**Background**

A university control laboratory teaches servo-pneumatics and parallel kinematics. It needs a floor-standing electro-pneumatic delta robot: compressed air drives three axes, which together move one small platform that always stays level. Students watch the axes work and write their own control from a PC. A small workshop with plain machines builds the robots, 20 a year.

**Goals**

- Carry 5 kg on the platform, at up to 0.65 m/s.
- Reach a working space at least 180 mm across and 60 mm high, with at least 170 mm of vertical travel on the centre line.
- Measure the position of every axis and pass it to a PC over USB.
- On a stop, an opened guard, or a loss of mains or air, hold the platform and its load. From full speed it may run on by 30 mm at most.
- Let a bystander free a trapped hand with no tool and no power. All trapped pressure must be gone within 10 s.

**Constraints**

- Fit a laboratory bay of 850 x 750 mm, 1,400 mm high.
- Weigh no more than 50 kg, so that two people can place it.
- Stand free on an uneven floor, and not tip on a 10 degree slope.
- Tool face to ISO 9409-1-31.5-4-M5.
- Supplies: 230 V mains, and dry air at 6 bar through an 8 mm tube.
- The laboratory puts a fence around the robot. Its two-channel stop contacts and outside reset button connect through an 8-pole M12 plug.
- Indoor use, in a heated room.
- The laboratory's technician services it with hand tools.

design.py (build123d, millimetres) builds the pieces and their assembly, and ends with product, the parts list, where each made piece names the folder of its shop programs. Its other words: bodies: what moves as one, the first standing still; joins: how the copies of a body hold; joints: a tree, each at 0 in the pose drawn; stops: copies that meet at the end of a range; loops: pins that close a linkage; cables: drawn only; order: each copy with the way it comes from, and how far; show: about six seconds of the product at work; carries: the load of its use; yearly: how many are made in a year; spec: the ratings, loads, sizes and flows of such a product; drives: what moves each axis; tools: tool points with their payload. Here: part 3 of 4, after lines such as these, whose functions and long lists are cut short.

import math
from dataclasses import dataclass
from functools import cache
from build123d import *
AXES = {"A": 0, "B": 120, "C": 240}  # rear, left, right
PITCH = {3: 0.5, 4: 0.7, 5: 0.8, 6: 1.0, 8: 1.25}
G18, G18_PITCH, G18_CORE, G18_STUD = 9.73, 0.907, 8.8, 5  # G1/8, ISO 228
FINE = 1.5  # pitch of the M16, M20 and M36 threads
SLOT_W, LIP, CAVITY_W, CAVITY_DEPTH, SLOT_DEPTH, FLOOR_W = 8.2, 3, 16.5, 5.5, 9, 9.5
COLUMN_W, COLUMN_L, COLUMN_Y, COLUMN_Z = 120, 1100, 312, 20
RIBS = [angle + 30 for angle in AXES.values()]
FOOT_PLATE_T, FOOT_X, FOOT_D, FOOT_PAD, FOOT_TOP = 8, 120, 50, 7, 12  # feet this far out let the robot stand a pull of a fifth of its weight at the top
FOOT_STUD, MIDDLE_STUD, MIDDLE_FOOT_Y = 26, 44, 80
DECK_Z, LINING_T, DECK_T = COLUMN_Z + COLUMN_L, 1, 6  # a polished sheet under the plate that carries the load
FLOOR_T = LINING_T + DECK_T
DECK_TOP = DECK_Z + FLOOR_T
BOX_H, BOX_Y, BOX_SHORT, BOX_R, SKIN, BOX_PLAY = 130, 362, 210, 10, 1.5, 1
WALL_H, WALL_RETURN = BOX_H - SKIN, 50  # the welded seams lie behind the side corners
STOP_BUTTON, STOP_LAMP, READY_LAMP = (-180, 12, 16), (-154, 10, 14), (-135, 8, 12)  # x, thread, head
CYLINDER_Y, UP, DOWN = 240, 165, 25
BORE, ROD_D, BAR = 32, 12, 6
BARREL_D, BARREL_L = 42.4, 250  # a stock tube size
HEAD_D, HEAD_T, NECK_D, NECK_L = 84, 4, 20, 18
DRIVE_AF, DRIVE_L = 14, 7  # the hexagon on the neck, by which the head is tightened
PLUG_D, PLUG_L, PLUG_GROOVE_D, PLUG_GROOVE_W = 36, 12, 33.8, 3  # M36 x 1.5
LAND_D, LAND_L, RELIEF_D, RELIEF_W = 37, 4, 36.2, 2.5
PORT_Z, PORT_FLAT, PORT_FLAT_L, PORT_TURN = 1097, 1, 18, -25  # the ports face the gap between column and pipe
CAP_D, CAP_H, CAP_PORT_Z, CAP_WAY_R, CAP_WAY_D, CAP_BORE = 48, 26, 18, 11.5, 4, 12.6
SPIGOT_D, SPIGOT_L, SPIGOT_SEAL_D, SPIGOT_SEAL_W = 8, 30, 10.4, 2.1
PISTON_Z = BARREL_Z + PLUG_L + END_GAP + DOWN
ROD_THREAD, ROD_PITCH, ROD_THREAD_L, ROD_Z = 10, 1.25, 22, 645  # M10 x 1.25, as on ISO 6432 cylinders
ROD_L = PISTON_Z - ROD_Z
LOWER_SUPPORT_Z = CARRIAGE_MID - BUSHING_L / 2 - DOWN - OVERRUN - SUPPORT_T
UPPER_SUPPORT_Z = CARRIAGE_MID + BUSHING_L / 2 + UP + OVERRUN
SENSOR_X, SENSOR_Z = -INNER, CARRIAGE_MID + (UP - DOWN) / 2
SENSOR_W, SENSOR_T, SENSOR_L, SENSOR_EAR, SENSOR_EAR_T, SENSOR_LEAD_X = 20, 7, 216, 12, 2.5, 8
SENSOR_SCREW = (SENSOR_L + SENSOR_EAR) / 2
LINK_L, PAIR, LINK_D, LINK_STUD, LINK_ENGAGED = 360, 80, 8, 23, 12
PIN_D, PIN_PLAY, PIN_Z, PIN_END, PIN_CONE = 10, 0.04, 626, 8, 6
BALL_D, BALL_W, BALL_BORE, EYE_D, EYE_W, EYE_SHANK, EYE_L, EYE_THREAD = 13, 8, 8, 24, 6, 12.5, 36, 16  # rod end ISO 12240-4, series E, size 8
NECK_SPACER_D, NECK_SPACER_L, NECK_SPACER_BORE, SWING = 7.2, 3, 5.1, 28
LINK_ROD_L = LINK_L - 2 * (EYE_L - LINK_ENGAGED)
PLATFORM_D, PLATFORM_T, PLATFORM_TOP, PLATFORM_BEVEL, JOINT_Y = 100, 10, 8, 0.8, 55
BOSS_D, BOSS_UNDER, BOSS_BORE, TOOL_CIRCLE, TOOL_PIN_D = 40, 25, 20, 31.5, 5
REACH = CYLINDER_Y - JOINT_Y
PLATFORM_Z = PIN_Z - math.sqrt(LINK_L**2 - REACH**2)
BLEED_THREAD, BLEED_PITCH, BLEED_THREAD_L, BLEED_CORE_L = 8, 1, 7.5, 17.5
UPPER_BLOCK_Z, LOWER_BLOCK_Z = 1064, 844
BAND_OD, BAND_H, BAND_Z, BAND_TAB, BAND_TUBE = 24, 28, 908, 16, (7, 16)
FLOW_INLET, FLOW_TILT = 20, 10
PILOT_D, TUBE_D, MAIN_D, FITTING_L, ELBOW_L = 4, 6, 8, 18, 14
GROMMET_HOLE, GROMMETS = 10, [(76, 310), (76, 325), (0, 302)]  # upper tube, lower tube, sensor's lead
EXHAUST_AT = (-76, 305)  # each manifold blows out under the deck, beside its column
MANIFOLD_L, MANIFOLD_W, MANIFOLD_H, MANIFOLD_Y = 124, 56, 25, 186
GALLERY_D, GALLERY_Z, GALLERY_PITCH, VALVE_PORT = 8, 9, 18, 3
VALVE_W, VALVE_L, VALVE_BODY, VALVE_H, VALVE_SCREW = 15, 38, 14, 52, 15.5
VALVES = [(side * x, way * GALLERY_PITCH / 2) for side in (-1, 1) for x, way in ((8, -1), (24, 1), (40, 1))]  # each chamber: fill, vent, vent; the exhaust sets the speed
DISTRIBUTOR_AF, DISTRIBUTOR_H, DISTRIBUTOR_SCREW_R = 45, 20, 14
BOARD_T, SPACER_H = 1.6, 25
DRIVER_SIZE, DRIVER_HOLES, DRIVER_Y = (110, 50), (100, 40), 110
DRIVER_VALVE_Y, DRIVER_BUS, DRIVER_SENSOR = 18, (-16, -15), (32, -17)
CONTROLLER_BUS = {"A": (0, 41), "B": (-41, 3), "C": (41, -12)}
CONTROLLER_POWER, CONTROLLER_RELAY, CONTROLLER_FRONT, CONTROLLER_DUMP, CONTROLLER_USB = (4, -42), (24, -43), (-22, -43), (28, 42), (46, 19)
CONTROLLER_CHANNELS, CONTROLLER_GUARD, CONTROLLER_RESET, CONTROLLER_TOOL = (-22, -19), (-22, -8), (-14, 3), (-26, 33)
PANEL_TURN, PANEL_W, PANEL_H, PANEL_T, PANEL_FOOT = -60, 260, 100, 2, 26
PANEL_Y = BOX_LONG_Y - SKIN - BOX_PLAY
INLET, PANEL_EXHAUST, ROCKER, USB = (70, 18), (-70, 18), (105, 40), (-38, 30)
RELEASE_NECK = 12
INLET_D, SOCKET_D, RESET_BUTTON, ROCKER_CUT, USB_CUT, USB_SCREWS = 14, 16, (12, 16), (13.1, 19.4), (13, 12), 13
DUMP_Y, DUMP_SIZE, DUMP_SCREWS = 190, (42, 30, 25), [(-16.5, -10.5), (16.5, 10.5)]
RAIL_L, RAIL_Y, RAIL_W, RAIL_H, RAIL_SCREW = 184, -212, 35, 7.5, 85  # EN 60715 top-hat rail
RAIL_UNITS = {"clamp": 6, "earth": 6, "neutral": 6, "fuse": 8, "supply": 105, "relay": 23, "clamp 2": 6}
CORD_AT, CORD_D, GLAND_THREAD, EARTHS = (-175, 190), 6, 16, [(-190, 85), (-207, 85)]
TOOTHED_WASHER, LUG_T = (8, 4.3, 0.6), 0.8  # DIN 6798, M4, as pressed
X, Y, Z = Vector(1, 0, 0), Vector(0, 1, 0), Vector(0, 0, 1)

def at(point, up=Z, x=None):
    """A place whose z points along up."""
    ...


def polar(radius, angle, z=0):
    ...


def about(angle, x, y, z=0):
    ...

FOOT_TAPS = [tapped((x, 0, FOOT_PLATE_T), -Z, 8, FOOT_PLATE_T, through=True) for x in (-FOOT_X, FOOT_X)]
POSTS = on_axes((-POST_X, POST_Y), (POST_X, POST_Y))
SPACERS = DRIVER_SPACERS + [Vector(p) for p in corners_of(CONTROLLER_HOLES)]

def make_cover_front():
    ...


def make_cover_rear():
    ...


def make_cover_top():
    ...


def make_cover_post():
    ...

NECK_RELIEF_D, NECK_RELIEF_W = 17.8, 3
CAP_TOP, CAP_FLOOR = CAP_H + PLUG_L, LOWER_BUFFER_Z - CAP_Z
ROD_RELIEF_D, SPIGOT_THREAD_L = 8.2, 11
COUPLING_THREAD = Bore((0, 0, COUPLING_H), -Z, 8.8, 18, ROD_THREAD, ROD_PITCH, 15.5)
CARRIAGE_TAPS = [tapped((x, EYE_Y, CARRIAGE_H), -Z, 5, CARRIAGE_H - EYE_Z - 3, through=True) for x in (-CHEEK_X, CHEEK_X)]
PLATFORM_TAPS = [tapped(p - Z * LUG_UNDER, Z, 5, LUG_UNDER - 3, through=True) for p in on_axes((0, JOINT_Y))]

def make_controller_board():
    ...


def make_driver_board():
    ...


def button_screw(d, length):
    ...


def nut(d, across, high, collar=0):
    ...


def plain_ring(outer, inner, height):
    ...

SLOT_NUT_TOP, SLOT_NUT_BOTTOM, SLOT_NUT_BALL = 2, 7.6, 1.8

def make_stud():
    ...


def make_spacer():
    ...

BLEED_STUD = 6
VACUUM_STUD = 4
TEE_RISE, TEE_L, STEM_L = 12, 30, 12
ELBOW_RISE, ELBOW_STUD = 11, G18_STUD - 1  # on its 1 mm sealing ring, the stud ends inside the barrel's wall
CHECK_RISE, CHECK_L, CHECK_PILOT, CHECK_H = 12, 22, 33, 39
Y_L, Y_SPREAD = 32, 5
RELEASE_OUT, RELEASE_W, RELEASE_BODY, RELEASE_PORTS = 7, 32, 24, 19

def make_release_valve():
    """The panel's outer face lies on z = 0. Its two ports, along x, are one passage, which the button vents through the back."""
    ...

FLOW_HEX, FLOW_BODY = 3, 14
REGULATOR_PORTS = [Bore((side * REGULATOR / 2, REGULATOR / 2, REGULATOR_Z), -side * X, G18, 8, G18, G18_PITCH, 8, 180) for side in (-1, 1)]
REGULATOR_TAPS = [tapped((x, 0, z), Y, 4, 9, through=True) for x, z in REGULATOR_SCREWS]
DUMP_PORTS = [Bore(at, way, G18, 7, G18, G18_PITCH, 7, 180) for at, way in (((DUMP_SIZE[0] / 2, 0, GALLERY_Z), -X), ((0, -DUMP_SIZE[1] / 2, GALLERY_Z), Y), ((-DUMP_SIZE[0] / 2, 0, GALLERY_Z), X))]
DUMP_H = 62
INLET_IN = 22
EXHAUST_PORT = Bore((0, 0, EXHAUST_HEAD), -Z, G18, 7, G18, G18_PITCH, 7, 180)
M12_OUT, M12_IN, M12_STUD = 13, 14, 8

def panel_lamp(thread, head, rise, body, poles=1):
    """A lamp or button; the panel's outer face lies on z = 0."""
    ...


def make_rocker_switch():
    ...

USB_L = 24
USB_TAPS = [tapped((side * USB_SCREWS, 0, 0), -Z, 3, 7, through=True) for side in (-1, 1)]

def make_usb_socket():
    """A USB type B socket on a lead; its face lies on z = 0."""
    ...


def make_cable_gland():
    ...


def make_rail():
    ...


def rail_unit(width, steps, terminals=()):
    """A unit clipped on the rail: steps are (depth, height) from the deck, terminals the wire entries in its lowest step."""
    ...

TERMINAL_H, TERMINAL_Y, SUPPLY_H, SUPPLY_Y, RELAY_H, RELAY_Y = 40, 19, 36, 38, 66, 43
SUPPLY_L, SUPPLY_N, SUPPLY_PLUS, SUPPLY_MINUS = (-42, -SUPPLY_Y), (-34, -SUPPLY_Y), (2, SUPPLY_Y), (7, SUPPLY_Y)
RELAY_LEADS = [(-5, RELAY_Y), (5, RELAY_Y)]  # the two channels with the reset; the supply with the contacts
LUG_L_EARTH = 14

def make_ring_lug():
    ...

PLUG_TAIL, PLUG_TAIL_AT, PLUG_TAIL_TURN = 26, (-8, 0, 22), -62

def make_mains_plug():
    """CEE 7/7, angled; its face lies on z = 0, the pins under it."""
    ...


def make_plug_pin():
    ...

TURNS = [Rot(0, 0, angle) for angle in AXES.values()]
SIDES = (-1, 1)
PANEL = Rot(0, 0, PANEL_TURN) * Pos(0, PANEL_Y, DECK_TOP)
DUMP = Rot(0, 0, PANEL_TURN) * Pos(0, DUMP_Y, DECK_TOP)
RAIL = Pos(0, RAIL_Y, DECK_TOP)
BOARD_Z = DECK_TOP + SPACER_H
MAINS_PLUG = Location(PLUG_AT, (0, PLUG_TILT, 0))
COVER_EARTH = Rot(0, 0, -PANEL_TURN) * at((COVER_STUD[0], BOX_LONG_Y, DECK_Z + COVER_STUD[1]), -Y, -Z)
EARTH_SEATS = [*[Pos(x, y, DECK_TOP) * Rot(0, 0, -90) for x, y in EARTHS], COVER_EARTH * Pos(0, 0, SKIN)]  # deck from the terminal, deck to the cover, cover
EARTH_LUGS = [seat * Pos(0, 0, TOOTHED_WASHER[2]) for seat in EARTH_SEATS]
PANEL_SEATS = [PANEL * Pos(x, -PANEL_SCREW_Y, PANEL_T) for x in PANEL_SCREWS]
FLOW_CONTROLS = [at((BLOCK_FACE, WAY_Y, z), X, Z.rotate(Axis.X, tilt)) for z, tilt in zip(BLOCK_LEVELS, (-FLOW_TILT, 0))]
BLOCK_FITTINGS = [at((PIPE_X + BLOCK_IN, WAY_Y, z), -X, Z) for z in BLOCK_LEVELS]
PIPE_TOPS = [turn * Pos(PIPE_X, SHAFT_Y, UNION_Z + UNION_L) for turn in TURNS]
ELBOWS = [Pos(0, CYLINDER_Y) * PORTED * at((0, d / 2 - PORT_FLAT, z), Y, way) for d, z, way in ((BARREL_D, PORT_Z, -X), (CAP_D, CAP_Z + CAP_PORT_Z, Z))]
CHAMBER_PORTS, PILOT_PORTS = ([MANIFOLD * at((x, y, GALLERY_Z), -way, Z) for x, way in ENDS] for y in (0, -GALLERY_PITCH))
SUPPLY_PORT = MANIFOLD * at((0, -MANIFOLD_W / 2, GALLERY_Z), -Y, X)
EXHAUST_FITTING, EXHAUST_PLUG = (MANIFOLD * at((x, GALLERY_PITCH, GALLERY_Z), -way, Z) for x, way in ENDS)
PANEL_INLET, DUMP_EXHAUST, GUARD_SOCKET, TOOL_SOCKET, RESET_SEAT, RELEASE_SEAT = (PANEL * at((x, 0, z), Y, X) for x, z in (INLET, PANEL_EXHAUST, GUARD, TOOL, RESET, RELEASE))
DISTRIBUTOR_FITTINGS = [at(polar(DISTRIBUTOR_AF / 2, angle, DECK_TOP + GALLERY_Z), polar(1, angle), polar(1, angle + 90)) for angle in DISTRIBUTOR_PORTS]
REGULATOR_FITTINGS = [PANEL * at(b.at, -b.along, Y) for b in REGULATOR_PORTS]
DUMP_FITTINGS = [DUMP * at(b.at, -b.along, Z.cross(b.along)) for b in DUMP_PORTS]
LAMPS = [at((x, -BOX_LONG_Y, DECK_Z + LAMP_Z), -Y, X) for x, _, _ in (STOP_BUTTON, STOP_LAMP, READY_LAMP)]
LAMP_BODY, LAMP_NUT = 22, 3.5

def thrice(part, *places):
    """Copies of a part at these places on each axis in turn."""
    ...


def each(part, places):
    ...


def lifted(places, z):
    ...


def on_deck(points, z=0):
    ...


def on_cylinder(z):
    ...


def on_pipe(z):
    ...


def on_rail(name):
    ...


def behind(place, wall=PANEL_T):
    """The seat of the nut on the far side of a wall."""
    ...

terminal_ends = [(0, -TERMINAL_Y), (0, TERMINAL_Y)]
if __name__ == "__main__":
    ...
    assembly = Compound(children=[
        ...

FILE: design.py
        RESET_SEAT * panel_lamp(*RESET_BUTTON, 6, LAMP_BODY),  # Reset button-1
        behind(RESET_SEAT) * nut(RESET_BUTTON[0], 14, LAMP_NUT),  # Reset button nut-1
        RELEASE_SEAT * make_release_valve(),  # Release valve-1
        RELEASE_SEAT * nut(RELEASE_NECK, 14, LAMP_NUT),  # Release valve nut-1
        PANEL * at((ROCKER[0], 0, ROCKER[1]), Y, Z) * make_rocker_switch(),  # Mains switch-1
        PANEL * at((USB[0], -PANEL_T, USB[1]), Y, Z) * make_usb_socket(),  # USB socket-1
        *each(button_screw(3, 8), [PANEL * at((USB[0], 0, USB[1] + side * USB_SCREWS), Y) for side in SIDES]),  # USB screw
        *each(make_spacer(), on_deck(SPACERS)),  # Spacer
        *thrice(make_driver_board(), Pos(0, DRIVER_Y, BOARD_Z)),  # Driver board
        Pos(0, 0, BOARD_Z) * make_controller_board(),  # Controller board-1
        *each(button_screw(3, 8), on_deck(SPACERS, SPACER_H + BOARD_T)),  # Board screw
        RAIL * make_rail(),  # Mounting rail-1
        *each(button_screw(4, 6), [RAIL * Pos(side * RAIL_SCREW, 0, 1) for side in SIDES]),  # Rail screw
        *each(rail_unit(RAIL_UNITS["clamp"], [(44, 34)]), [on_rail("clamp"), on_rail("clamp 2")]),  # End clamp
        on_rail("earth") * rail_unit(RAIL_UNITS["earth"], [(52, TERMINAL_H)], terminal_ends),  # Earth terminal-1
        on_rail("neutral") * rail_unit(RAIL_UNITS["neutral"], [(52, TERMINAL_H)], terminal_ends),  # Neutral terminal-1
        on_rail("fuse") * rail_unit(RAIL_UNITS["fuse"], [(56, TERMINAL_H), (28, 58)], terminal_ends),  # Fuse terminal-1
        on_rail("supply") * rail_unit(RAIL_UNITS["supply"], [(90, SUPPLY_H), (62, 50), (45, 58)], [SUPPLY_L, SUPPLY_N, SUPPLY_PLUS, SUPPLY_MINUS]),  # Power supply-1
        on_rail("relay") * rail_unit(RAIL_UNITS["relay"], [(99, RELAY_H), (72, 92), (45, 114)], RELAY_LEADS),  # Stop relay-1
        *each(plain_ring(*TOOTHED_WASHER), EARTH_SEATS + PANEL_SEATS),  # Toothed washer
        *each(make_ring_lug(), EARTH_LUGS),  # Earth lug
        *each(button_screw(4, 6), lifted(EARTH_LUGS[:2], LUG_T)),  # Earth screw
        COVER_EARTH * make_stud(),  # Earth stud-1
        EARTH_LUGS[2] * Pos(0, 0, LUG_T) * nut(4, 7, 3.2),  # Earth nut-1
        Pos(*CORD_AT, DECK_TOP) * make_cable_gland(),  # Cable gland-1
        MAINS_PLUG * make_mains_plug(),  # Mains plug-1

        *each(make_plug_pin(), [MAINS_PLUG * Pos(side * 9.5, 0) for side in SIDES]),  # Plug pin
        *each(make_cover_post(), on_deck(POSTS)),  # Cover post
        *each(button_screw(5, 16), [at(p + Z * DECK_Z, -Z) for p in POSTS]),  # Post screw
        Pos(0, 0, DECK_Z) * make_cover_front(),  # Cover front-1
        Pos(0, 0, DECK_Z) * make_cover_rear(),  # Cover rear-1
        Pos(0, 0, DECK_Z + WALL_H) * make_cover_top(),  # Cover top-1
        *each(button_screw(5, 12), [at(p + Z * (DECK_Z + BOX_H)) for p in POSTS]),  # Cover screw
        LAMPS[0] * panel_lamp(*STOP_BUTTON[1:], 9, LAMP_BODY, poles=2),  # Stop button-1
        LAMPS[1] * panel_lamp(*STOP_LAMP[1:], 7, LAMP_BODY),  # Stop lamp-1
        LAMPS[2] * panel_lamp(*READY_LAMP[1:], 6, LAMP_BODY),  # Ready lamp-1
        behind(LAMPS[0], SKIN) * nut(STOP_BUTTON[1], 14, LAMP_NUT),  # Stop button nut-1
        behind(LAMPS[1], SKIN) * nut(STOP_LAMP[1], 12, LAMP_NUT),  # Stop lamp nut-1
        behind(LAMPS[2], SKIN) * nut(READY_LAMP[1], 10, LAMP_NUT),  # Ready lamp nut-1
    ])


# ---------------------------------------------------------------- tubes and wires
def spot(place, x=0, y=0, z=0):
    return (place * Pos(x, y, z)).position


def run(d, finish, *corners, place=Location(), radius=None):
    """A tube or cable through corners, each rounded to at least three diameters where there is room."""
    points = [spot(place, *p) for p in corners]
    radius = radius or 3.3 * d
    way = lambda a, b: (b - a).normalized()
    stations = [(points[0], way(*points[:2]))]
    for a, b, c in zip(points, points[1:], points[2:]):
        u, v = way(a, b), way(b, c)
        leg = radius * math.tan(math.radians(u.get_angle(v)) / 2)
        before = (b - stations[-1][0]).length
        after = (c - b).length / (1 if c is points[-1] else 2)
        leg = min(leg, before, max(after, (c - b).length - leg))
        if before - leg > 0.5:
            stations.append((b - u * leg, u))
        stations.append((b + v * leg, v))
    if (points[-1] - stations[-1][0]).length > 0.5:
        stations.append((points[-1], way(*points[-2:])))
    return {"d": d, "finish": finish, "through": [["frame", [round(v, 2) for v in p], [round(v, 4) for v in u]] for p, u in stations]}


def out_of(place, *lengths):
    """Points on a fitting's axis, so far from its shoulder."""
    return [spot(place, z=length) for length in lengths]


def deck_level(*points):
    return [Vector(x, y, DECK_TOP + z) for x, y, z in points]


ORANGE, BLACK, GREY, EARTH, BROWN, BLUE, RED = "#f0480e plastic", "black rubber", "#b8bcc0 plastic", "#9ac032 plastic", "#6b4226 plastic", "#2456c8 plastic", "red plastic"
SOCKET = 9  # height of a plug on a board
PLUGGED = SPACER_H + BOARD_T + SOCKET


def axis_lines(turn):
    """The tubes and leads of one axis. The far port feeds the near chamber, so that both tubes are about equally long."""
    middle = FLOW_HEX + FLOW_BODY / 2
    inlet = lambda k, length: spot(FLOW_CONTROLS[k], FLOW_INLET + length, 0, middle)
    elbow = lambda k, *lengths: [spot(ELBOWS[k], ELBOW_L + length, 0, ELBOW_RISE) for length in lengths]
    leaving = lambda fitting, length=26: out_of(fitting, FITTING_L, FITTING_L + length)
    above = lambda p, z: Vector(p.X, p.Y, DECK_TOP + z)
    (ux, uy), (lx, ly), (sx, sy) = GROMMETS
    band = spot(on_pipe(0), *BAND_TUBE)
    upper, lower = (spot(place, CHECK_L, 0, CHECK_RISE) for place in CHAMBER_PORTS)
    loop = leaving(BLOCK_FITTINGS[1])
    lines = [
        run(TUBE_D, ORANGE, upper, above(upper, 75), *deck_level((-50, 262, 75), (ux, 262, 75), (ux, uy, 75)), (ux, uy, DECK_Z - 12), inlet(0, 0), place=turn),
        run(TUBE_D, ORANGE, lower, above(lower, 54), *deck_level((104, 250, 54), (100, 290, 40), (lx, ly, 40)), (lx, ly, UPPER_BLOCK_Z - 14), (lx - 4, band.Y, UPPER_BLOCK_Z - 55),
            (band.X, band.Y, BAND_Z + BAND_H + 24), (band.X, band.Y, BAND_Z - 8), inlet(1, 8), inlet(1, 0), place=turn),
        run(TUBE_D, GREY, *leaving(BLOCK_FITTINGS[0]), *elbow(0, 18, 0), place=turn, radius=18.5),
        run(TUBE_D, GREY, *loop, (loop[1].X, loop[1].Y, elbow(1, 24)[0].Z), *elbow(1, 24, 0), place=turn, radius=18.5),
        run(MAIN_D, BLUE, *out_of(SUPPLY_PORT, FITTING_L, MANIFOLD_Y - MANIFOLD_W / 2 - DISTRIBUTOR_AF / 2 - FITTING_L), place=turn),
        run(MAIN_D, BLACK, *leaving(EXHAUST_FITTING, 38), *deck_level((*EXHAUST_AT, 62), (*EXHAUST_AT, INLET_IN - FLOOR_T)), place=turn),
    ]
    for supply, valve in zip(PILOT_PORTS, CHAMBER_PORTS):
        start, end = spot(supply, ELBOW_L, 0, ELBOW_RISE), spot(valve, ELBOW_L, 0, CHECK_PILOT)
        lines.append(run(PILOT_D, BLUE, start, above(start, 42), above(end, 42), end, place=turn))
    for x, y in VALVES:
        top = MANIFOLD_H + VALVE_H
        lines.append(run(2.5, BLACK, *deck_level((x, MANIFOLD_Y + y, top), (x, MANIFOLD_Y + y, top + 14), (x, DRIVER_Y + DRIVER_VALVE_Y, top + 14), (x, DRIVER_Y + DRIVER_VALVE_Y, PLUGGED)), place=turn))
    # The sensor's lead passes between the upper supports, and climbs in the column's slot.
    x, y, on_face, in_slot = SENSOR_X + SENSOR_LEAD_X, DRIVER_Y + DRIVER_SENSOR[1], COLUMN_Y - SENSOR_T / 2, COLUMN_Y + CAVITY_DEPTH
    climb = [(x, on_face, SENSOR_Z + SENSOR_L / 2), (x, on_face, UPPER_SUPPORT_Z + 20), (SENSOR_X, on_face, UPPER_SUPPORT_Z + 40), (SENSOR_X, in_slot, UPPER_SUPPORT_Z + 60)]
    climb += [(SENSOR_X, in_slot, DECK_Z - 55), (SENSOR_X, on_face, DECK_Z - 37), (sx, sy, DECK_Z - 14)]
    lines.append(run(3.5, GREY, *climb, *deck_level((sx, sy, 50), (64, 226, 50), (64, 140, 50), (DRIVER_SENSOR[0], y, 50), (DRIVER_SENSOR[0], y, PLUGGED)), place=turn))
    return lines


def supply_lines():
    """Air from the regulator through the panel to the distributor, and the dump valve's exhaust."""
    tee, on_panel = out_of(REGULATOR_FITTINGS[1], TEE_L, TEE_L + 28), lambda *p: spot(PANEL, *p)
    lines = [run(MAIN_D, BLUE, *tee, tee[1] + about(PANEL_TURN, 0, 54), on_panel(INLET[0], 74, INLET[1]), spot(PANEL_INLET, z=10))]
    for union, (x, _), fitting, finish in ((PANEL_INLET, INLET, DUMP_FITTINGS[0], BLUE), (DUMP_EXHAUST, PANEL_EXHAUST, DUMP_FITTINGS[2], BLACK)):
        lines.append(run(MAIN_D, finish, *out_of(union, -INLET_IN, -INLET_IN - 8), on_panel(x, DUMP_Y - PANEL_Y, GALLERY_Z), spot(fitting, z=FITTING_L)))
    return lines + [run(MAIN_D, BLUE, *out_of(DUMP_FITTINGS[1], FITTING_L), *out_of(DISTRIBUTOR_FITTINGS[0], FITTING_L))]


def release_lines():
    """The left pipe joins the rear one at its Y; the rear and the right one meet in the release valve."""
    level = lambda p: Vector(p.X, p.Y, DECK_TOP + 92)
    from_left, onward = (spot(PIPE_TOPS[0], side * Y_SPREAD, 0, Y_L) for side in SIDES)
    left, right = (spot(top, z=FITTING_L) for top in PIPE_TOPS[1:])
    valve = lambda side, *lengths: [spot(RELEASE_SEAT, side * (RELEASE_W / 2 + length), 0, -RELEASE_PORTS) for length in lengths]
    return [
        run(TUBE_D, GREY, left, level(left), *map(level, (Vector(-165, 95), Vector(-90, 235))), level(from_left), from_left),
        run(TUBE_D, GREY, onward, level(onward), level(valve(-1, 240)[0]), *valve(-1, 180, 0)),
        run(TUBE_D, GREY, right, level(right), level(valve(1, 70)[0]), *valve(1, 20, 0)),
    ]


def arch(d, finish, start, end, height, *between):
    """A wire that rises from one terminal, runs level at this height above the deck, and drops into another."""
    level = [Vector(p[0], p[1], DECK_TOP + height) for p in (tuple(start), *map(tuple, between), tuple(end))]
    return run(d, finish, start, *level, end)


def wiring():
    terminal = lambda name, side: spot(on_rail(name), 0, side * TERMINAL_Y, TERMINAL_H)
    supply = lambda p: spot(on_rail("supply"), *p, SUPPLY_H)
    socket = lambda p, dx=0: Vector(p[0] + dx, p[1], DECK_TOP + PLUGGED)
    gland = Vector(*CORD_AT, DECK_TOP + 25)
    split = Vector(-150, -90, DECK_TOP + 108)
    lines = [run(CORD_D, BLACK, gland, gland + Z * 22, gland + (20, -60, 22), split + (-8, 40, 0), split)]
    for name, finish in (("earth", EARTH), ("neutral", BLUE), ("fuse", BROWN)):
        end = terminal(name, 1)
        lines.append(run(2.4, finish, split, split + (4, -20, 0), (end.X, end.Y, split.Z), end))
    for side, start in ((-1, terminal("fuse", -1)), (1, supply(SUPPLY_L))):
        tag = lambda out: spot(PANEL, ROCKER[0], -17 - out, ROCKER[1] + side * 3.5)
        height = DECK_TOP + 100 + side * 3
        rise = tag(18 - side * 3)
        lines.append(run(2.4, BROWN, start, (start.X, start.Y, height), (0, -258 + side * 3, height), (130, -258 + side * 3, height), (rise.X - 20, -110, height), (rise.X, rise.Y, height), rise, tag(0)))
    lines.append(arch(2.4, BLUE, terminal("neutral", -1), supply(SUPPLY_N), 70, (-55, -262)))
    deck_lug, bond_lug, cover_lug = (lambda out, place=place: spot(place, LUG_L_EARTH + out, 0, 2) for place in EARTH_LUGS)
    start = terminal("earth", -1)
    lines.append(run(2.4, EARTH, start, *deck_level((start.X, start.Y, 114), (-225, -70, 114), (EARTHS[0][0], 40, 70)), deck_lug(20), deck_lug(0)))
    lines.append(run(2.4, EARTH, bond_lug(0), bond_lug(12), *deck_level((-222, 45, 30), (-235, 30, 100), (-190, 105, 100), (-228, 105, 30), (-270, 25, 30)), cover_lug(20), cover_lug(0)))
    for p, dx, finish in ((SUPPLY_PLUS, -2.5, RED), (SUPPLY_MINUS, 2.5, BLACK)):
        lines.append(arch(2.4, finish, supply(p), socket(CONTROLLER_POWER, dx), 60))
    for p, end, height in zip(RELAY_LEADS, (CONTROLLER_CHANNELS, CONTROLLER_RELAY), (92, 84)):
        lines.append(arch(4.5, GREY, spot(on_rail("relay"), *p, RELAY_H), socket(end), height))
    for lamp, d, dx in zip(LAMPS, (4, 3.2, 3.2), (-5, 2.5, 7.5)):
        tail, out = out_of(lamp, -LAMP_BODY - 6, -LAMP_BODY - 20)
        end, height = socket(CONTROLLER_FRONT, dx), DECK_TOP + 100
        lines.append(run(d, BLACK, tail, out, (out.X, out.Y, height), (-35 + 2 * dx, -140, height), (end.X, end.Y, height), end))
    for seat, tail, d, end, height in ((GUARD_SOCKET, M12_IN, 5, CONTROLLER_GUARD, 114), (RESET_SEAT, LAMP_BODY + 6, 3.2, CONTROLLER_RESET, 106), (TOOL_SOCKET, M12_IN, 4.5, CONTROLLER_TOOL, 98)):
        start, out = out_of(seat, -tail, -tail - 18)
        lines.append(run(d, GREY, start, out, *deck_level((out.X, out.Y, height), (*end, height)), socket(end)))
    lines.append(arch(2.5, BLACK, spot(DUMP, z=DUMP_H), socket(CONTROLLER_DUMP), 78))
    usb = Vector(*CONTROLLER_USB, BOARD_Z + BOARD_T + 3)
    lines.append(run(4, BLACK, *[spot(PANEL, USB[0], -PANEL_T - USB_L - out, USB[1]) for out in (0, 100)], *deck_level((105, 30, 40)), usb + X * 35, usb))
    for (name, place), turn in zip(CONTROLLER_BUS.items(), TURNS):
        lines.append(arch(1.2, GREY, socket(place), spot(turn, DRIVER_BUS[0], DRIVER_Y + DRIVER_BUS[1], DECK_TOP + PLUGGED), 52))
    return lines


def mains_cord():
    """The lead hangs from the deck in a loose coil."""
    tail = MAINS_PLUG * Location(PLUG_TAIL_AT, (0, PLUG_TAIL_TURN, 0))
    x, y = CORD_AT
    hang = [(x, 0, DECK_Z - 2), (x, 0, 1104), (-153, 0, 1060), (-120, 0, 987), (-158, 0, 893), (-97, 0, 773), (-169, 0, 675), (-124, 0, 586), (-171, 0, 539)]
    coil = [(-155, 4, 484), (-163, 8, 365), (-212, 8, 365), (-209, 8, 504), (-175, 10, 551), (-135, 14, 513), (-147, 16, 406), (-174, 18, 334), (-215, 18, 374),
            (-227, 20, 448), (-227, 22, 530), (-159, 22, 530), (-158, 24, 478), (-196, 26, 387)]
    return run(CORD_D, BLACK, *[(px, y + py, pz) for px, py, pz in hang + coil], *out_of(tail, PLUG_TAIL + 16, 1), radius=70)


# ---------------------------------------------------------------- the product
def made(name, material, finish, *threads):
    return {name: {"folder": name.lower().replace(" ", "_"), "material": material, "finish": finish, **({"threads": list(threads)} if threads else {})}}


def bought(name, what, finish=None, material=None, grams=None, threads=()):
    extra = {"finish": finish, "material": material, "grams": grams, "threads": list(threads)}
    return {name: {"bought": what, **{key: value for key, value in extra.items() if value}}}


def thread(male, d, pitch, z0, z1):
    return {"male": male, "d": d, "pitch": pitch, "from": [0, 0, z0], "to": [0, 0, z1]}


def threads_of(bores):
    return [{"male": False, "d": b.tap, "pitch": b.pitch, "from": list(b.at), "to": list(Vector(b.at) + b.along * b.tap_depth)} for b in bores if b.tap]


ALU, SHEET, STEEL, BRASS = "aluminium 6061-T6", "aluminium 5052-H32", "mild steel S235", "brass C360"
STAINLESS = "stainless steel 420"
SATIN_BLACK, BLACK_ANODISED, NICKEL = "#26262b paint", "#141416 metal", "#c9c6bf metal"
AIR_STUD, ELBOW_THREADS = ([thread(True, G18, G18_PITCH, 0, -length)] for length in (G18_STUD, ELBOW_STUD))
NECK_THREAD = thread(True, NECK_D, FINE, NECK_RELIEF_W, NECK_L)
ROD_END, LEFT_ROD_END = (f"rod end ISO 12240-4 series E size 8, M8 {hand}-hand female, lined" for hand in ("right", "left"))
EYE_THREADS = [thread(False, LINK_D, PITCH[LINK_D], EYE_L, EYE_L - EYE_THREAD)]
M12_THREADS = [thread(True, SOCKET_D, FINE, 0, -M12_IN), thread(False, 12, 1, M12_OUT, M12_OUT - M12_STUD - 2)]
FLOW_CONTROL = "one-way flow control G1/8, swivel, for 6 mm tube"
MAIN_FITTING = "push-in fitting G1/8 for 8 mm tube"
MAINS_LEAD = "mains lead 3 x 0.75 mm2 with CEE 7/7 plug, 230 V 10 A"
PANEL_UNITS = {
    "Stop button": ("latching stop button 12 mm, two positively opening contacts, 24 V 2 A", "#e8201c plastic", STOP_BUTTON[1]),
    "Stop lamp": ("LED panel lamp 10 mm, red, 24 V 0.4 W", "#f0341a plastic", STOP_LAMP[1]),
    "Ready lamp": ("LED panel lamp 8 mm, green, 24 V 0.4 W", "#10b878 plastic", READY_LAMP[1]),
}
RESET_UNIT = {"Reset button": ("push button 12 mm, normally open, 24 V 2 A", BLUE, RESET_BUTTON[0])}

PIECES = {
    **made("Column", "aluminium 6063-T6", "aluminium"),
    **made("Base arm", "aluminium 6063-T6", "aluminium"),
    **made("Arm cleat", ALU, "aluminium"),
    **made("Hub", ALU, BLACK_ANODISED),
    **made("Hub plate", STEEL, "black paint"),
    **made("Hub cover", STEEL, "black paint"),
    **made("Foot plate", STEEL, "black paint", *threads_of(FOOT_TAPS)),
    **made("Deck", SHEET, "aluminium"),
    **made("Deck lining", SHEET, "#e6e8ec metal"),
    **made("Cover front", SHEET, SATIN_BLACK),
    **made("Cover rear", SHEET, SATIN_BLACK),
    **made("Cover top", SHEET, SATIN_BLACK),
    **made("Cover post", ALU, "aluminium"),
    **made("Connector panel", SHEET, "aluminium"),
    **made("Barrel", ALU, "aluminium", thread(False, PLUG_D, FINE, LAND_L, PLUG_L), thread(False, PLUG_D, FINE, BARREL_L - LAND_L, BARREL_L - PLUG_L)),
    **made("Cylinder head", ALU, BLACK_ANODISED, thread(True, PLUG_D, FINE, -HEAD_T - PLUG_GROOVE_W, -HEAD_T - PLUG_L), NECK_THREAD),
    **made("Rod cap", ALU, BLACK_ANODISED, thread(True, PLUG_D, FINE, CAP_H + PLUG_GROOVE_W, CAP_TOP)),
    **made("Rod bush", "phosphor bronze", "bronze"),
    **made("Piston", ALU, "aluminium"),
    **made("Piston rod", "steel C45", "#80664a metal", thread(True, ROD_THREAD, ROD_PITCH, 0, ROD_THREAD_L - RELIEF_W), thread(True, SPIGOT_D, PITCH[8], ROD_L + SPIGOT_L, ROD_L + SPIGOT_L - SPIGOT_THREAD_L)),
    **made("Rod coupling", "steel C45", NICKEL, *threads_of([COUPLING_THREAD])),
    **made("Guide shaft", "hardened shaft steel", "chrome"),
    **made("Shaft support", ALU, "aluminium"),
    **made("Buffer", "rubber NBR", "black rubber"),
    **made("Carriage", ALU, "aluminium", *threads_of(CARRIAGE_TAPS)),
    **made("Cross pin", STAINLESS, "stainless steel"),
    **made("Ball spacer", STAINLESS, "stainless steel"),
    **made("Link rod", STAINLESS, "stainless steel", *[thread(True, LINK_D, PITCH[LINK_D], side * (LINK_ROD_L / 2 - LINK_STUD), side * LINK_ROD_L / 2) for side in SIDES]),  # the lower thread is left-handed
    **made("Platform", ALU, "aluminium", *threads_of(PLATFORM_TAPS)),
    **made("Upper port block", BRASS, "brass"),
    **made("Lower port block", BRASS, "brass"),
    **made("Bleed pipe", "brass C260", "#b3a590 metal"),
    **made("Pipe union", BRASS, "brass"),
    **made("Pipe band", "PA12", "black plastic"),
    **made("Deck seal", "rubber NBR", "black rubber"),
    **made("Manifold", ALU, "aluminium"),
    **made("Air distributor", ALU, "aluminium"),
    **made("Controller board", "FR4", "green plastic"),
    **made("Driver board", "FR4", "green plastic"),
    **bought("Arm screw", "ISO7380 M8x20"),
    **bought("Foot plate screw", "ISO7380 M8x20", "blackened steel"),
    **bought("Hub screw", "ISO4762 M5x16", "blackened steel"),
    **bought("Hub plate screw", "ISO4762 M5x12", "blackened steel"),
    **bought("Hub cover screw", "ISO7380 M3x8", "zinc steel"),
    **bought("Slot screw", "ISO4762 M5x14", "blackened steel"),
    **bought("Sensor screw", "ISO7380 M5x10", "stainless steel"),
    **bought("Deck screw", "ISO4762 M8x25"),
    **bought("Shaft screw", "ISO4762 M5x10", "stainless steel"),
    **bought("Coupling screw", "ISO7380 M5x6", "stainless steel"),
    **bought("Coupling washer", "wide washer ISO 7094 M5", "stainless steel", "stainless steel 304", 3.5),
    **bought("Platform screw", "ISO4026 M5x8"),
    **bought("Pin screw", "ISO4026 M5x6"),
    **bought("Joint screw", "ISO4762 M5x25", "stainless steel"),
    **bought("Manifold screw", "ISO4762 M4x30"),
    **bought("Valve screw", "ISO4762 M3x20"),
    **bought("Distributor screw", "ISO7380 M4x25"),
    **bought("Dump valve screw", "ISO4762 M4x30"),
    **bought("Panel screw", "ISO7380 M4x8"),
    **bought("USB screw", "ISO7380 M3x8"),
    **bought("Board screw", "ISO7380 M3x8"),
    **bought("Rail screw", "ISO7380 M4x6"),
    **bought("Earth screw", "ISO7380 M4x6", "zinc steel"),
    **bought("Toothed washer", "toothed washer DIN 6798 A 4.3", "zinc steel", "steel", 0.2),
    **bought("Post screw", "ISO7380 M5x16", "blackened steel"),
    **bought("Cover screw", "ISO7380 M5x12", "blackened steel"),
    **bought("Foot nut", "ISO4035 M8", "blackened steel"),
    **bought("Neck nut", "ISO4035 M20x1.5"),  # with this pitch it is sold as ISO 8675
    **bought("Piston nut", "ISO7040 M8"),
    **bought("Piston washer", "ISO7089 M8"),
    **bought("Rod nut", "ISO4032 M10x1.25"),  # with this pitch it is sold as ISO 8673
    **bought("Link nut", "ISO4032 M8"),
    **bought("Left-hand link nut", "hexagon nut M8 left-hand", "zinc steel", "steel", 5.5, [thread(False, LINK_D, PITCH[LINK_D], 0, 6.8)]),
    **bought("Magnet", "MAGNET 8x4"),
    **bought("Earth nut", "ISO4032 M4"),
    **bought("Earth stud", "STUD M4x12"),
    **bought("End O-ring", "ORING 33.5x2", material="rubber NBR"),
    **bought("Piston O-ring", "ORING 7.5x1.5", material="rubber NBR"),
    **bought("Bleed O-ring", "ORING 4.5x1", material="rubber NBR"),
    **bought("Cable gland", "GLAND M16"),
    **bought("Mains switch", "SWITCH rocker"),
    **{name: entry for piece, d in (("Slot nut", 5), ("Arm slot nut", 5), ("Foot slot nut", 8))
       for name, entry in bought(piece, f"T-slot nut M{d} for slot 8, with spring ball", "zinc steel", "steel", 8, [thread(False, d, PITCH[d], -SLOT_NUT_TOP, -SLOT_NUT_BOTTOM)]).items()},
    **bought("Slot plug", "slot end plug for slot 8", "black plastic", "PP", 0.4),
    **bought("Foot", "levelling foot 50 mm, M8 x 26", "black plastic", "steel", 45, [thread(True, 8, PITCH[8], FOOT_TOP, FOOT_TOP + FOOT_STUD)]),
    **bought("Middle foot", "levelling foot 50 mm, M8 x 44", "black plastic", "steel", 52, [thread(True, 8, PITCH[8], FOOT_TOP, FOOT_TOP + MIDDLE_STUD)]),
    **bought("Spacer", "hexagon spacer M3 x 25, male and female", "brass", "brass", 5, [thread(True, 3, 0.5, 0, -5.5), thread(False, 3, 0.5, SPACER_H, SPACER_H - 8)]),
    **bought("Ball bushing", "linear ball bushing LM12LUU", "steel", "bearing steel 100Cr6", 66),
    "Circlip": {"bought": "circlip DIN 471 21 x 1.2", "finish": "blackened steel", "material": "spring steel", "grams": 1.4, "flexible": True},
    **bought("Rod seal", "rod seal with wiper lip 12 x 18", "black rubber", "rubber NBR", 1),
    **bought("Piston seal", "piston cup seal 32 x 24", "black rubber", "rubber NBR", 1),
    "Guide ring": {"bought": "slit guide ring 32 x 29 x 4", "finish": "white plastic", "material": "PTFE", "grams": 1.5, "flexible": True},
    **bought("Rod end", ROD_END, "#a9a59e metal", "steel", 35, EYE_THREADS),
    **bought("Rod end ball", ROD_END, "chrome", "bearing steel 100Cr6", 4),
    **bought("Left-hand rod end", LEFT_ROD_END, "#a9a59e metal", "steel", 35, EYE_THREADS),
    **bought("Left-hand rod end ball", LEFT_ROD_END, "chrome", "bearing steel 100Cr6", 4),
    **bought("Position sensor", "contactless magnetic position sensor, 200 mm, 24 V 30 mA, 0 to 10 V, with lead", "aluminium", "aluminium", 60),
    **bought("Tube gland", "compression fitting G1/8 for 12 mm pipe", "brass", "brass", 35, AIR_STUD),
    **bought("Bleed valve", "non-return cartridge M8 x 1 with sealing ring, opens at 0.05 bar, 2 mm bore", "brass", "brass", 7, [thread(True, BLEED_THREAD, BLEED_PITCH, 0, -BLEED_STUD)]),
    **bought("Vacuum valve", "non-return valve M5 with filter and sealing ring, opens inward at 0.02 bar", NICKEL, "brass", 5, [thread(True, 5, PITCH[5], 0, -VACUUM_STUD)]),
    **bought("Pilot check valve", "pilot-operated check valve G1/8, blocks both ways, 450 l/min, swivels for 6 mm tube and 4 mm pilot tube", NICKEL, "brass", 26, AIR_STUD),
    **bought("Pilot fitting", "push-in swivel elbow G1/8 for 4 mm tube, with sealing ring", NICKEL, "brass", 12, ELBOW_THREADS),
    **bought("Pipe Y", "push-in Y fitting G1/8 for two 6 mm tubes", NICKEL, "brass", 14, AIR_STUD),
    **bought("Release valve", "push-button pressure release valve, panel 12 mm, spring return, for two 6 mm tubes, vent 0.8 mm2", NICKEL, "brass", 40, [thread(True, RELEASE_NECK, 0.75, -PANEL_T, RELEASE_OUT)]),
    **bought("Release valve nut", f"panel nut M{RELEASE_NECK} x 0.75", NICKEL, "brass", 1, [thread(False, RELEASE_NECK, 0.75, 0, LAMP_NUT)]),
    **bought("Pipe plug", "hexagon plug G1/8 with sealing ring", "brass", "brass", 14, AIR_STUD),
    **bought("Pressure gauge", "pressure gauge 24 mm, 0 to 10 bar, on a swivel elbow G1/8 with sealing ring", NICKEL, "brass", 40, AIR_STUD),
    **bought("Flow control", FLOW_CONTROL, NICKEL, "brass", 16, AIR_STUD),
    **bought("Flow control swivel", FLOW_CONTROL, "black plastic", "PBT-GF30", 4),
    **bought("Tube fitting", "push-in fitting G1/8 for 6 mm tube", NICKEL, "brass", 9, AIR_STUD),
    **bought("Main fitting", MAIN_FITTING, NICKEL, "brass", 12, AIR_STUD),
    **bought("Manifold fitting", MAIN_FITTING, NICKEL, "brass", 12, AIR_STUD),
    **bought("Outlet tee", "push-in run tee G1/8 for 8 mm tube", NICKEL, "brass", 20, AIR_STUD),
    **bought("Gripper valve", "3/2 hand slide valve for 8 mm tube, vents its outlet when shut, with plug-in stem and blanking pin", BLACK_ANODISED, "aluminium", 60),
    **bought("Elbow fitting", "push-in swivel elbow G1/8 for 6 mm tube, with sealing ring", NICKEL, "brass", 13, ELBOW_THREADS),
    **bought("Silencer", "flat sintered silencer G1/8", "bronze", "sintered bronze", 6, AIR_STUD),
    **bought("Port plug", "blanking plug G1/8 with sealing ring", NICKEL, "brass", 6, AIR_STUD),
    **bought("Grommet", "grommet for a 10 mm hole in 7 mm plate", "black rubber", "rubber", 1),
    **bought("Solenoid valve", "fast 3/2 solenoid valve, normally closed, balanced poppet, 24 V 2 W, 2 ms, 100 l/min, with face gasket and manual override", "#30343a plastic", "PBT-GF30", 50),
    **bought("Dump valve", "3/2 soft-start and exhaust solenoid valve G1/8, 24 V 2 W", "#30343a plastic", "aluminium", 130, threads_of(DUMP_PORTS)),
    **bought("Filter regulator", "filter-regulator G1/8, 0.5 to 8 bar, with gauge and drain cock", "#8a9096 plastic", "aluminium", 190, threads_of(REGULATOR_PORTS + REGULATOR_TAPS)),
    **bought("Air inlet", "bulkhead push-in union for 8 mm tube", NICKEL, "brass", 24, [thread(True, INLET_D, 1, 0, -INLET_IN)]),
    **bought("Exhaust union", "bulkhead push-in fitting for 8 mm tube, with G1/8 socket", NICKEL, "brass", 24, [thread(True, INLET_D, 1, 0, -INLET_IN), *threads_of([EXHAUST_PORT])]),
    **bought("Bulkhead nut", "panel nut M14 x 1", NICKEL, "brass", 4, [thread(False, INLET_D, 1, 0, 4)]),
    **bought("Guard socket", "panel socket M12, 8 poles, 30 V 2 A, with lead", NICKEL, "brass", 22, M12_THREADS),
    **bought("Tool socket", "panel socket M12, 5 poles, 60 V 4 A, with lead", NICKEL, "brass", 22, M12_THREADS),
    **bought("Socket nut", "panel nut M16 x 1.5", NICKEL, "brass", 3, [thread(False, SOCKET_D, FINE, 0, 3)]),
    **bought("Guard plug", "bridging plug M12, 8 poles, links 1-2, 3-4 and 7-8", "black plastic", "PA6", 12, [thread(True, 12, 1, 0, -M12_STUD)]),
    **bought("USB socket", "panel socket USB type B with lead", "black plastic", "PVC", 25, threads_of(USB_TAPS)),
    **bought("Mounting rail", "top-hat rail EN 60715 35 x 7.5", "zinc steel", "steel", 62),
    **bought("End clamp", "rail end clamp", "grey plastic", "PA6", 8),
    **bought("Earth terminal", "rail earth terminal 2.5 mm2", EARTH, "PA6", 14),
    **bought("Neutral terminal", "rail terminal 2.5 mm2, 500 V 24 A", BLUE, "PA6", 8),
    **bought("Fuse terminal", "rail fuse terminal with fuse 5 x 20, T 2 A 250 V", "grey plastic", "PA6", 18),
    **bought("Power supply", "rail power supply 230 V to 24 V 150 W", "#4a4e54 plastic", "PC", 310),
    **bought("Stop relay", "two-channel safety relay, 24 V 2.5 W, force-guided contacts 6 A, monitored reset", "#e8c41c plastic", "PA6", 190),
    **bought("Earth lug", "ring terminal M4", "tin", "copper", 1),
    **bought("Mains plug", MAINS_LEAD, "black plastic", "PVC", 45),  # it hangs on the last of the cables
    **bought("Plug pin", MAINS_LEAD, NICKEL, "brass", 3),
}
for unit, (what, colour, size) in (PANEL_UNITS | RESET_UNIT).items():
    PIECES |= bought(unit, what, colour, "PC", size, [thread(True, size, 0.75, 0, -12)])
    PIECES |= bought(f"{unit} nut", f"panel nut M{size} x 0.75", NICKEL, "brass", 1, [thread(False, size, 0.75, 0, LAMP_NUT)])


def of(k, name, count=1, *which):
    """The copies of a piece on axis k, which has count of them; which picks some, from 1."""
    return [f"{name}-{k * count + i}" for i in which or range(1, count + 1)]


def named(name, count):
    return of(0, name, count)


def carriage_copies(k):
    counts = dict.fromkeys(["Carriage", "Magnet", "Piston", "Guide ring", "Piston O-ring", "Piston washer", "Piston nut", "Piston rod", "Rod nut", "Rod coupling", "Coupling washer", "Coupling screw"], 1)
    counts |= {"Ball bushing": 2, "Circlip": 4, "Piston seal": 2, "Pin screw": 2, "Rod end ball": 2}
    return [copy for name, count in counts.items() for copy in of(k, name, count)] + of(k, "Cross pin", 2, 1) + of(k, "Ball spacer", 8, 1, 2, 3, 4) + of(k, "Joint screw", 4, 1, 2)


BODIES = {"frame": ["Deck-1"], "platform": ["Platform-1"]}
JOINTS, LOOPS, STOPS, JOINS = [], [], [], []
for k, (axis, angle) in enumerate(AXES.items()):
    BODIES[f"carriage {axis}"] = carriage_copies(k)
    BODIES["platform"] += of(k, "Cross pin", 2, 2) + of(k, "Platform screw") + of(k, "Left-hand rod end ball", 2) + of(k, "Ball spacer", 8, 5, 6, 7, 8) + of(k, "Joint screw", 4, 3, 4)
    JOINTS.append({"name": axis, "type": "slide", "on": "frame", "moves": f"carriage {axis}", "at": about(angle, 0, CYLINDER_Y, PIN_Z), "axis": Z, "range": [-DOWN, UP]})
    STOPS += [{"joint": axis, "at": end, "between": of(k, "Piston") + of(k, "Buffer", 2, n)} for end, n in ((-DOWN, 1), (UP, 2))]
    for n, side in enumerate(SIDES, 1):
        link = f"link {axis}{n}"
        BODIES[link] = [copy for name in ("Link rod", "Rod end", "Link nut", "Left-hand rod end", "Left-hand link nut") for copy in of(k, name, 2, n)]
        ball = {"type": "ball", "axis": about(angle, 1, 0), "range": {"tilt": [-SWING, SWING], "lean": [-SWING, SWING], "turn": [-32, 32]}}  # the turn that the strokes ask for; a rod end turns further
        JOINTS.append({"name": f"upper {axis}{n}", "on": f"carriage {axis}", "moves": link, "at": about(angle, side * PAIR / 2, CYLINDER_Y, PIN_Z), **ball})
        lower = about(angle, side * PAIR / 2, JOINT_Y, PLATFORM_Z)
        if (k, n) == (0, 1):
            JOINTS.append({"name": f"lower {axis}{n}", "on": link, "moves": "platform", "at": lower, **ball})
        else:
            LOOPS.append({"between": [link, "platform"], "type": "ball", "at": lower, "axis": ball["axis"]})
    JOINS += [[*of(k, "Rod bush"), *of(k, "Rod cap"), "press"]]
    JOINS += [[buffer, *of(k, end), "glue"] for buffer, end in zip(of(k, "Buffer", 2), ("Rod cap", "Cylinder head"))]
    JOINS += [[*of(k, "Magnet"), *of(k, "Carriage"), "glue"], [*of(k, "Deck seal"), "Deck lining-1", "glue"], [*of(k, "Bleed pipe"), *of(k, "Upper port block"), "solder"]]
    JOINS += [[gland, *of(k, pipe), "crimp"] for gland, pipe in zip(of(k, "Tube gland", 2), ("Pipe union", "Bleed pipe"))]  # the nut crimps its olive on the pipe
    JOINS += [[clip, bushing, "clamp"] for clip, bushing in zip(of(k, "Circlip", 4), 2 * of(k, "Ball bushing", 2))]
    JOINS += [[plug, *of(k, "Base arm"), "snap"] for plug in of(k, "Slot plug", 8)]
RAIL_COPIES = ["End clamp-1", "Earth terminal-1", "Neutral terminal-1", "Fuse terminal-1", "Power supply-1", "Stop relay-1", "End clamp-2"]
JOINS += [[unit, "Mounting rail-1", "snap"] for unit in RAIL_COPIES]  # end clamps and earth terminal are then screwed tight

JOINS += [["Deck lining-1", "Deck-1", "glue"]]
JOINS += [["Cover front-1", "Cover rear-1", "weld"], ["Cover front-1", "Cover top-1", "weld"], ["Cover rear-1", "Cover top-1", "weld"]]  # TIG, dressed flush
JOINS += [["Earth stud-1", "Cover rear-1", "press"], ["Mains switch-1", "Connector panel-1", "snap"], ["Gripper valve-1", "Outlet tee-1", "snap"]]


def put(copies, way=Z, travel=30, **more):
    return {"put": [copies] if isinstance(copies, str) else list(copies), "from": way, "travel": travel, **more}


def group(name, steps, way=Z, travel=30, **more):
    return [{"group": name, "steps": steps}, put(f"@{name}", way, travel, **more)]


def first(*copies):
    return {"put": list(copies)}


def opened(copies):
    return {"put": copies, "in_place": "opened"}


def frame_steps():
    steps = [first("Hub-1"), put("Hub plate-1", -Z), put(named("Hub screw", 3), -Z)]
    for k, angle in enumerate(AXES.values()):
        out, copy = about(angle, 0, 1), lambda name, *n: of(k, name, *n)
        arm = [first(*copy("Base arm")), put(copy("Arm slot nut", 2), -out, 60), *[put("Foot slot nut-1", out, COLUMN_Y)] * (k == 0), put(copy("Arm screw", 2), out)]
        arm += [put(copy("Slot plug", 8, 1, 2, 3, 4), Z, 10), *[put(copy("Slot plug", 8, n, n + 1), about(angle, side, 0), 10) for n, side in zip((5, 7), SIDES)]]
        steps += group(f"arm {k + 1}", arm, Z, 50) + [put(copy("Hub plate screw", 2), -Z)]
    for k, rib in enumerate(RIBS):
        steps += [put(of(k, "Hub cover"), polar(1, rib)), put(of(k, "Hub cover screw", 2), polar(1, rib))]
    for k, angle in enumerate(AXES.values()):
        out, copy = about(angle, 0, 1), lambda name, *n: of(k, name, *n)
        steps += [put(copy("Column"), Z, 80), put(copy("Slot nut", 14, 1, 2), -Z, 40), put(copy("Arm cleat"), -Z), put(copy("Slot screw", 12, 1, 2), -out, 45)]
        steps += [put(copy("Foot plate"), -Z), put(copy("Foot plate screw", 2), -Z)]
        steps += [put(copy("Foot", 2), -Z, 35), put(copy("Foot nut", 2), Z, 25)]
        rows = (((3, 4, 5, 6), LOWER_SUPPORT_Z), ((13,), SENSOR_Z - SENSOR_SCREW), ((14,), SENSOR_Z + SENSOR_SCREW), ((7, 8, 9, 10), UPPER_SUPPORT_Z), ((11, 12), BAND_Z))
        steps += [put(copy("Slot nut", 14, *row), Z, DECK_Z - z + 20) for row, z in rows]
    return steps + group("middle foot", [first("Middle foot-1"), put("Foot nut-7", Z, 20)], -Z, 20)


def guide_steps(k, out):
    copy = lambda name, *n: of(k, name, *n)
    steps = [first(*copy("Carriage")), put(copy("Magnet"), out, 10), put(copy("Ball bushing", 2), Z, 60), opened(copy("Circlip", 4)), put(copy("Guide shaft", 2), Z, 110)]
    steps += [put(copy("Shaft support", 4, 1, 2), -Z), put(copy("Shaft support", 4, 3, 4), Z), put(copy("Shaft screw", 4), -out)]
    sensor = [put(copy("Position sensor"), -out), put(copy("Sensor screw", 2), -out)]
    return sensor + group(f"guide {k + 1}", steps, -out, 40) + [put(copy("Slot screw", 12, *range(3, 11)), -out)]


def cylinder_steps(k, out, along):
    copy = lambda name, *n: of(k, name, *n)
    piston = [first(*copy("Piston rod")), put(copy("Piston"), Z, 40), opened(copy("Piston seal", 2)), opened(copy("Guide ring")), put(copy("Piston O-ring"), Z, 20), put(copy("Piston washer"), Z, 20), put(copy("Piston nut"), Z, 20)]
    cap = [first(*copy("Rod cap")), put(copy("Rod bush"), Z, 25), put(copy("Buffer", 2, 1), Z, 15), opened(copy("Rod seal")), opened(copy("End O-ring", 2, 1))]
    head = [first(*copy("Cylinder head")), put(copy("Buffer", 2, 2), -Z, 15), opened(copy("End O-ring", 2, 2))]
    steps = [first(*copy("Barrel")), *group(f"piston {k + 1}", piston, -Z, 80), *group(f"cap {k + 1}", cap, -Z, 240), *group(f"head {k + 1}", head, Z, 20)]
    steps += [put(copy("Elbow fitting", 2), out.rotate(Axis.Z, PORT_TURN), 15), put(copy("Rod nut"), -Z, 30), put(copy("Rod coupling"), -Z, 25)]
    hang = [{"group": f"cylinder {k + 1}", "steps": steps}, {"put": [f"@cylinder {k + 1}"], "path": [Z * -(NECK_L + DRIVE_L + 0.5), out * -120]}, put(copy("Neck nut")), put(copy("Vacuum valve"), Z, 15)]
    return hang + [put(copy("Cross pin", 2, 1), along, 70), put(copy("Coupling washer"), -out, 15), put(copy("Coupling screw"), -out, 15), *[put(screw, Z, 15) for screw in copy("Pin screw", 2)]]


def pipe_steps(k, out, along):
    copy = lambda name, *n: of(k, name, *n)

    def block(n):
        cartridge = group(f"bleed valve {2 * k + n}", [first(*copy("Bleed valve", 2, n)), opened(copy("Bleed O-ring", 2, n))], -out)
        steps = [put(copy("Tube gland", 2, n), Z, 15), *cartridge, put(copy("Tube fitting", 2, n), -along, 15)]
        return steps + [put(copy("Flow control", 2, n) + copy("Flow control swivel", 2, n), along, 15)]

    lower = [first(*copy("Lower port block")), *block(2), put(f"Pipe plug-{k}" if k else "Pressure gauge-1", -Z, 15)]
    pipe = [first(*copy("Upper port block")), put(copy("Bleed pipe"), -Z, 15), *block(1), put(copy("Pipe band"), -Z, 80), *group(f"lower block {k + 1}", lower, -Z, 25)]
    steps = [put(copy("Deck seal"), -Z, 10), put(copy("Grommet", 3), Z, 15), *group(f"pipe {k + 1}", pipe, -out, 80), put(copy("Slot screw", 12, 11), -out), put(copy("Slot screw", 12, 12), along)]
    steps += [put(copy("Pipe union"), Z, 60), put(f"Tube fitting-{6 + k}" if k else "Pipe Y-1", Z, 15)]
    return steps + [put(copy("Exhaust union"), -Z), put(copy("Bulkhead nut"), Z, 20), put(copy("Silencer"), -Z, 15)]


def link_steps(k, n, along):
    up = about(list(AXES.values())[k], 0, REACH, PIN_Z - PLATFORM_Z).normalized()
    steps = [first(*of(k, "Link rod", 2, n))]
    for lock, eye, way in (("Link nut", "Rod end", up), ("Left-hand link nut", "Left-hand rod end", -up)):
        steps += [put(of(k, lock, 2, n), way, 25), put(of(k, eye, 2, n) + of(k, f"{eye} ball", 2, n), way, 20)]
    outward = along * SIDES[n - 1]
    steps += [put(of(k, "Ball spacer", 8, 2 * n - 1, 2 * n + 3), outward, 10), put(of(k, "Ball spacer", 8, 2 * n, 2 * n + 4), -outward, 10)]
    return group(f"link {2 * k + n}", steps, outward, 15)


def linkage_steps():
    platform, steps = [first("Platform-1")], []
    for k, angle in enumerate(AXES.values()):
        platform += [put(of(k, "Cross pin", 2, 2), about(angle, 1, 0), 55), put(of(k, "Platform screw"), -Z, 15)]
    for k, angle in enumerate(AXES.values()):
        for n, side in enumerate(SIDES, 1):
            steps += link_steps(k, n, about(angle, 1, 0))
            steps += group("platform", platform, -Z, 40) if (k, n) == (0, 1) else []
            steps += [put(of(k, "Joint screw", 4, n, n + 2), about(angle, side, 0), 27)]
    return steps


def box_steps():
    steps = []
    for k, angle in enumerate(AXES.values()):
        along, copy = about(angle, 1, 0), lambda name, *n: of(k, name, *n)
        parts = [first(*copy("Manifold")), put(copy("Solenoid valve", 6)), put(copy("Valve screw", 12)), put(copy("Manifold fitting", 2, 1), about(angle, 0, -1), 15)]
        for n, (side, exhaust) in enumerate(zip(SIDES, (copy("Manifold fitting", 2, 2), copy("Port plug"))), 1):
            parts += [put(copy("Pilot fitting", 2, n) + exhaust, along * side, 15), put(copy("Pilot check valve", 2, n), along * side, 15)]
        steps += group(f"valve block {k + 1}", parts, Z, 90) + [put(copy("Manifold screw", 2), Z, 40)]
    fit = lambda copy, place: put(copy, spot(place, z=1) - spot(place), 15)
    fittings = named("Main fitting", 8)
    steps += group("distributor", [first("Air distributor-1"), *map(fit, fittings[:4], DISTRIBUTOR_FITTINGS)]) + [put(named("Distributor screw", 2))]
    steps += group("dump valve", [first("Dump valve-1"), *map(fit, fittings[4:7], DUMP_FITTINGS)]) + [put(named("Dump valve screw", 2), Z, 40)]
    out = about(PANEL_TURN, 0, 1)
    panel = [first("Connector panel-1"), put(["Air inlet-1", "Exhaust union-4", "Guard socket-1", "Tool socket-1", "Reset button-1", "Mains switch-1"], out, 35)]
    panel += [put(["Bulkhead nut-4", "Bulkhead nut-5", *named("Socket nut", 2), "Reset button nut-1"], -out, 35), put(["Silencer-4", "Guard plug-1"], out, 15)]
    panel += [put(["USB socket-1", "Release valve-1"], -out, 45), put([*named("USB screw", 2), "Release valve nut-1"], out)]
    panel += group("regulator", [first("Filter regulator-1"), *map(fit, (fittings[7], "Outlet tee-1"), REGULATOR_FITTINGS), put("Gripper valve-1", out, 15)], out, 12) + [put(named("Panel screw", 2), -out)]
    steps += group("panel", panel) + [put(of(0, "Toothed washer", 5, 4, 5)), put(of(1, "Panel screw", 2))]
    steps += [put(named("Spacer", 16)), put([*named("Driver board", 3), "Controller board-1"]), put(named("Board screw", 16))]
    steps += group("rail", [first("Mounting rail-1"), *[put(unit, Z, 120) for unit in RAIL_COPIES]], Z, 80) + [put(named(name, 2)) for name in ("Rail screw", "Toothed washer", "Earth lug", "Earth screw")]
    steps += [put("Cable gland-1"), put(["Mains plug-1", *named("Plug pin", 2)], Y), put(named("Cover post", 6))]
    steps += [{"put": of(k, "Post screw", 2), "path": [Z * -30, about(angle, 0, 120)]} for k, angle in enumerate(AXES.values())]  # in over the foot plates, then up
    inward = about(-PANEL_TURN, 0, -1)
    cover = [first("Cover top-1"), put("Cover front-1", -Z), put("Cover rear-1", -Z), put("Earth stud-1", -inward, 15), *[put(copy, inward, 15) for copy in ("Toothed washer-3", "Earth lug-3", "Earth nut-1")]]
    cover += [put([f"{unit}-1" for unit in PANEL_UNITS], -Y, 35), put([f"{unit} nut-1" for unit in PANEL_UNITS], Y, 35)]
    return steps + group("cover", cover, Z, BOX_H + 10) + [put(named("Cover screw", 6))]


def assembly_order():
    ways = [(k, about(angle, 0, 1), about(angle, 1, 0)) for k, angle in enumerate(AXES.values())]
    steps = frame_steps() + [step for k, out, _ in ways for step in guide_steps(k, out)] + [put("Deck lining-1"), put("Deck-1"), put(named("Deck screw", 12), Z, 35)]
    steps += [step for way in ways for step in pipe_steps(*way) + cylinder_steps(*way)]
    return steps + linkage_steps() + box_steps()


def reach_to(x, y, z, seconds):
    drop = lambda angle: math.sqrt(LINK_L**2 - (about(angle, 0, REACH) - Vector(x, y)).length ** 2)
    return {"move": {axis: round(z + drop(angle) - (PIN_Z - PLATFORM_Z), 1) for axis, angle in AXES.items()}, "seconds": seconds}


PULL = BAR / 10 * math.pi / 4 * (BORE**2 - ROD_D**2)  # upward, the weaker way
PEAK, RATED = round(0.9 * PULL), round(0.7 * PULL)  # less the seals' friction; with back pressure for the control
SPEED = 650  # two vent valves, the flow control and the tube pass 0.53 l/s of chamber volume
PAYLOAD = 5
# The rigid passages of axis A: through each flow control and its port block, and from each elbow into its chamber.
AIR_WAYS = [(spot(control, FLOW_INLET - 1, 0, FLOW_HEX + FLOW_BODY / 2), spot(fitting, z=FITTING_L - 1)) for control, fitting in zip(FLOW_CONTROLS, BLOCK_FITTINGS)]
AIR_WAYS += [(spot(elbow, ELBOW_L - 1, 0, ELBOW_RISE), spot(on_cylinder(z), ROD_D)) for elbow, z in zip(ELBOWS, (PORT_Z - BORE, PISTON_Z - DOWN / 2))]
TOOL_POINT = [0, 0, PLATFORM_Z - BOSS_UNDER]

product = {
    "name": "Electro-pneumatic linear delta robot",
    "yearly": 20,
    "pieces": PIECES,
    "bodies": BODIES,
    "joins": JOINS,
    "joints": JOINTS,
    "loops": LOOPS,
    "stops": STOPS,
    "drives": [{"joint": axis, "by": of(k, "Barrel") + of(k, "Piston"), "rated": RATED, "peak": PEAK, "speed": SPEED, "brake": False} for k, axis in enumerate(AXES)],
    "tools": [{"on": "Platform-1", "at": TOOL_POINT, "payload_kg": PAYLOAD}],
    "carries": [{"on": ["Platform-1"], "newtons": round(9.81 * PAYLOAD)}],
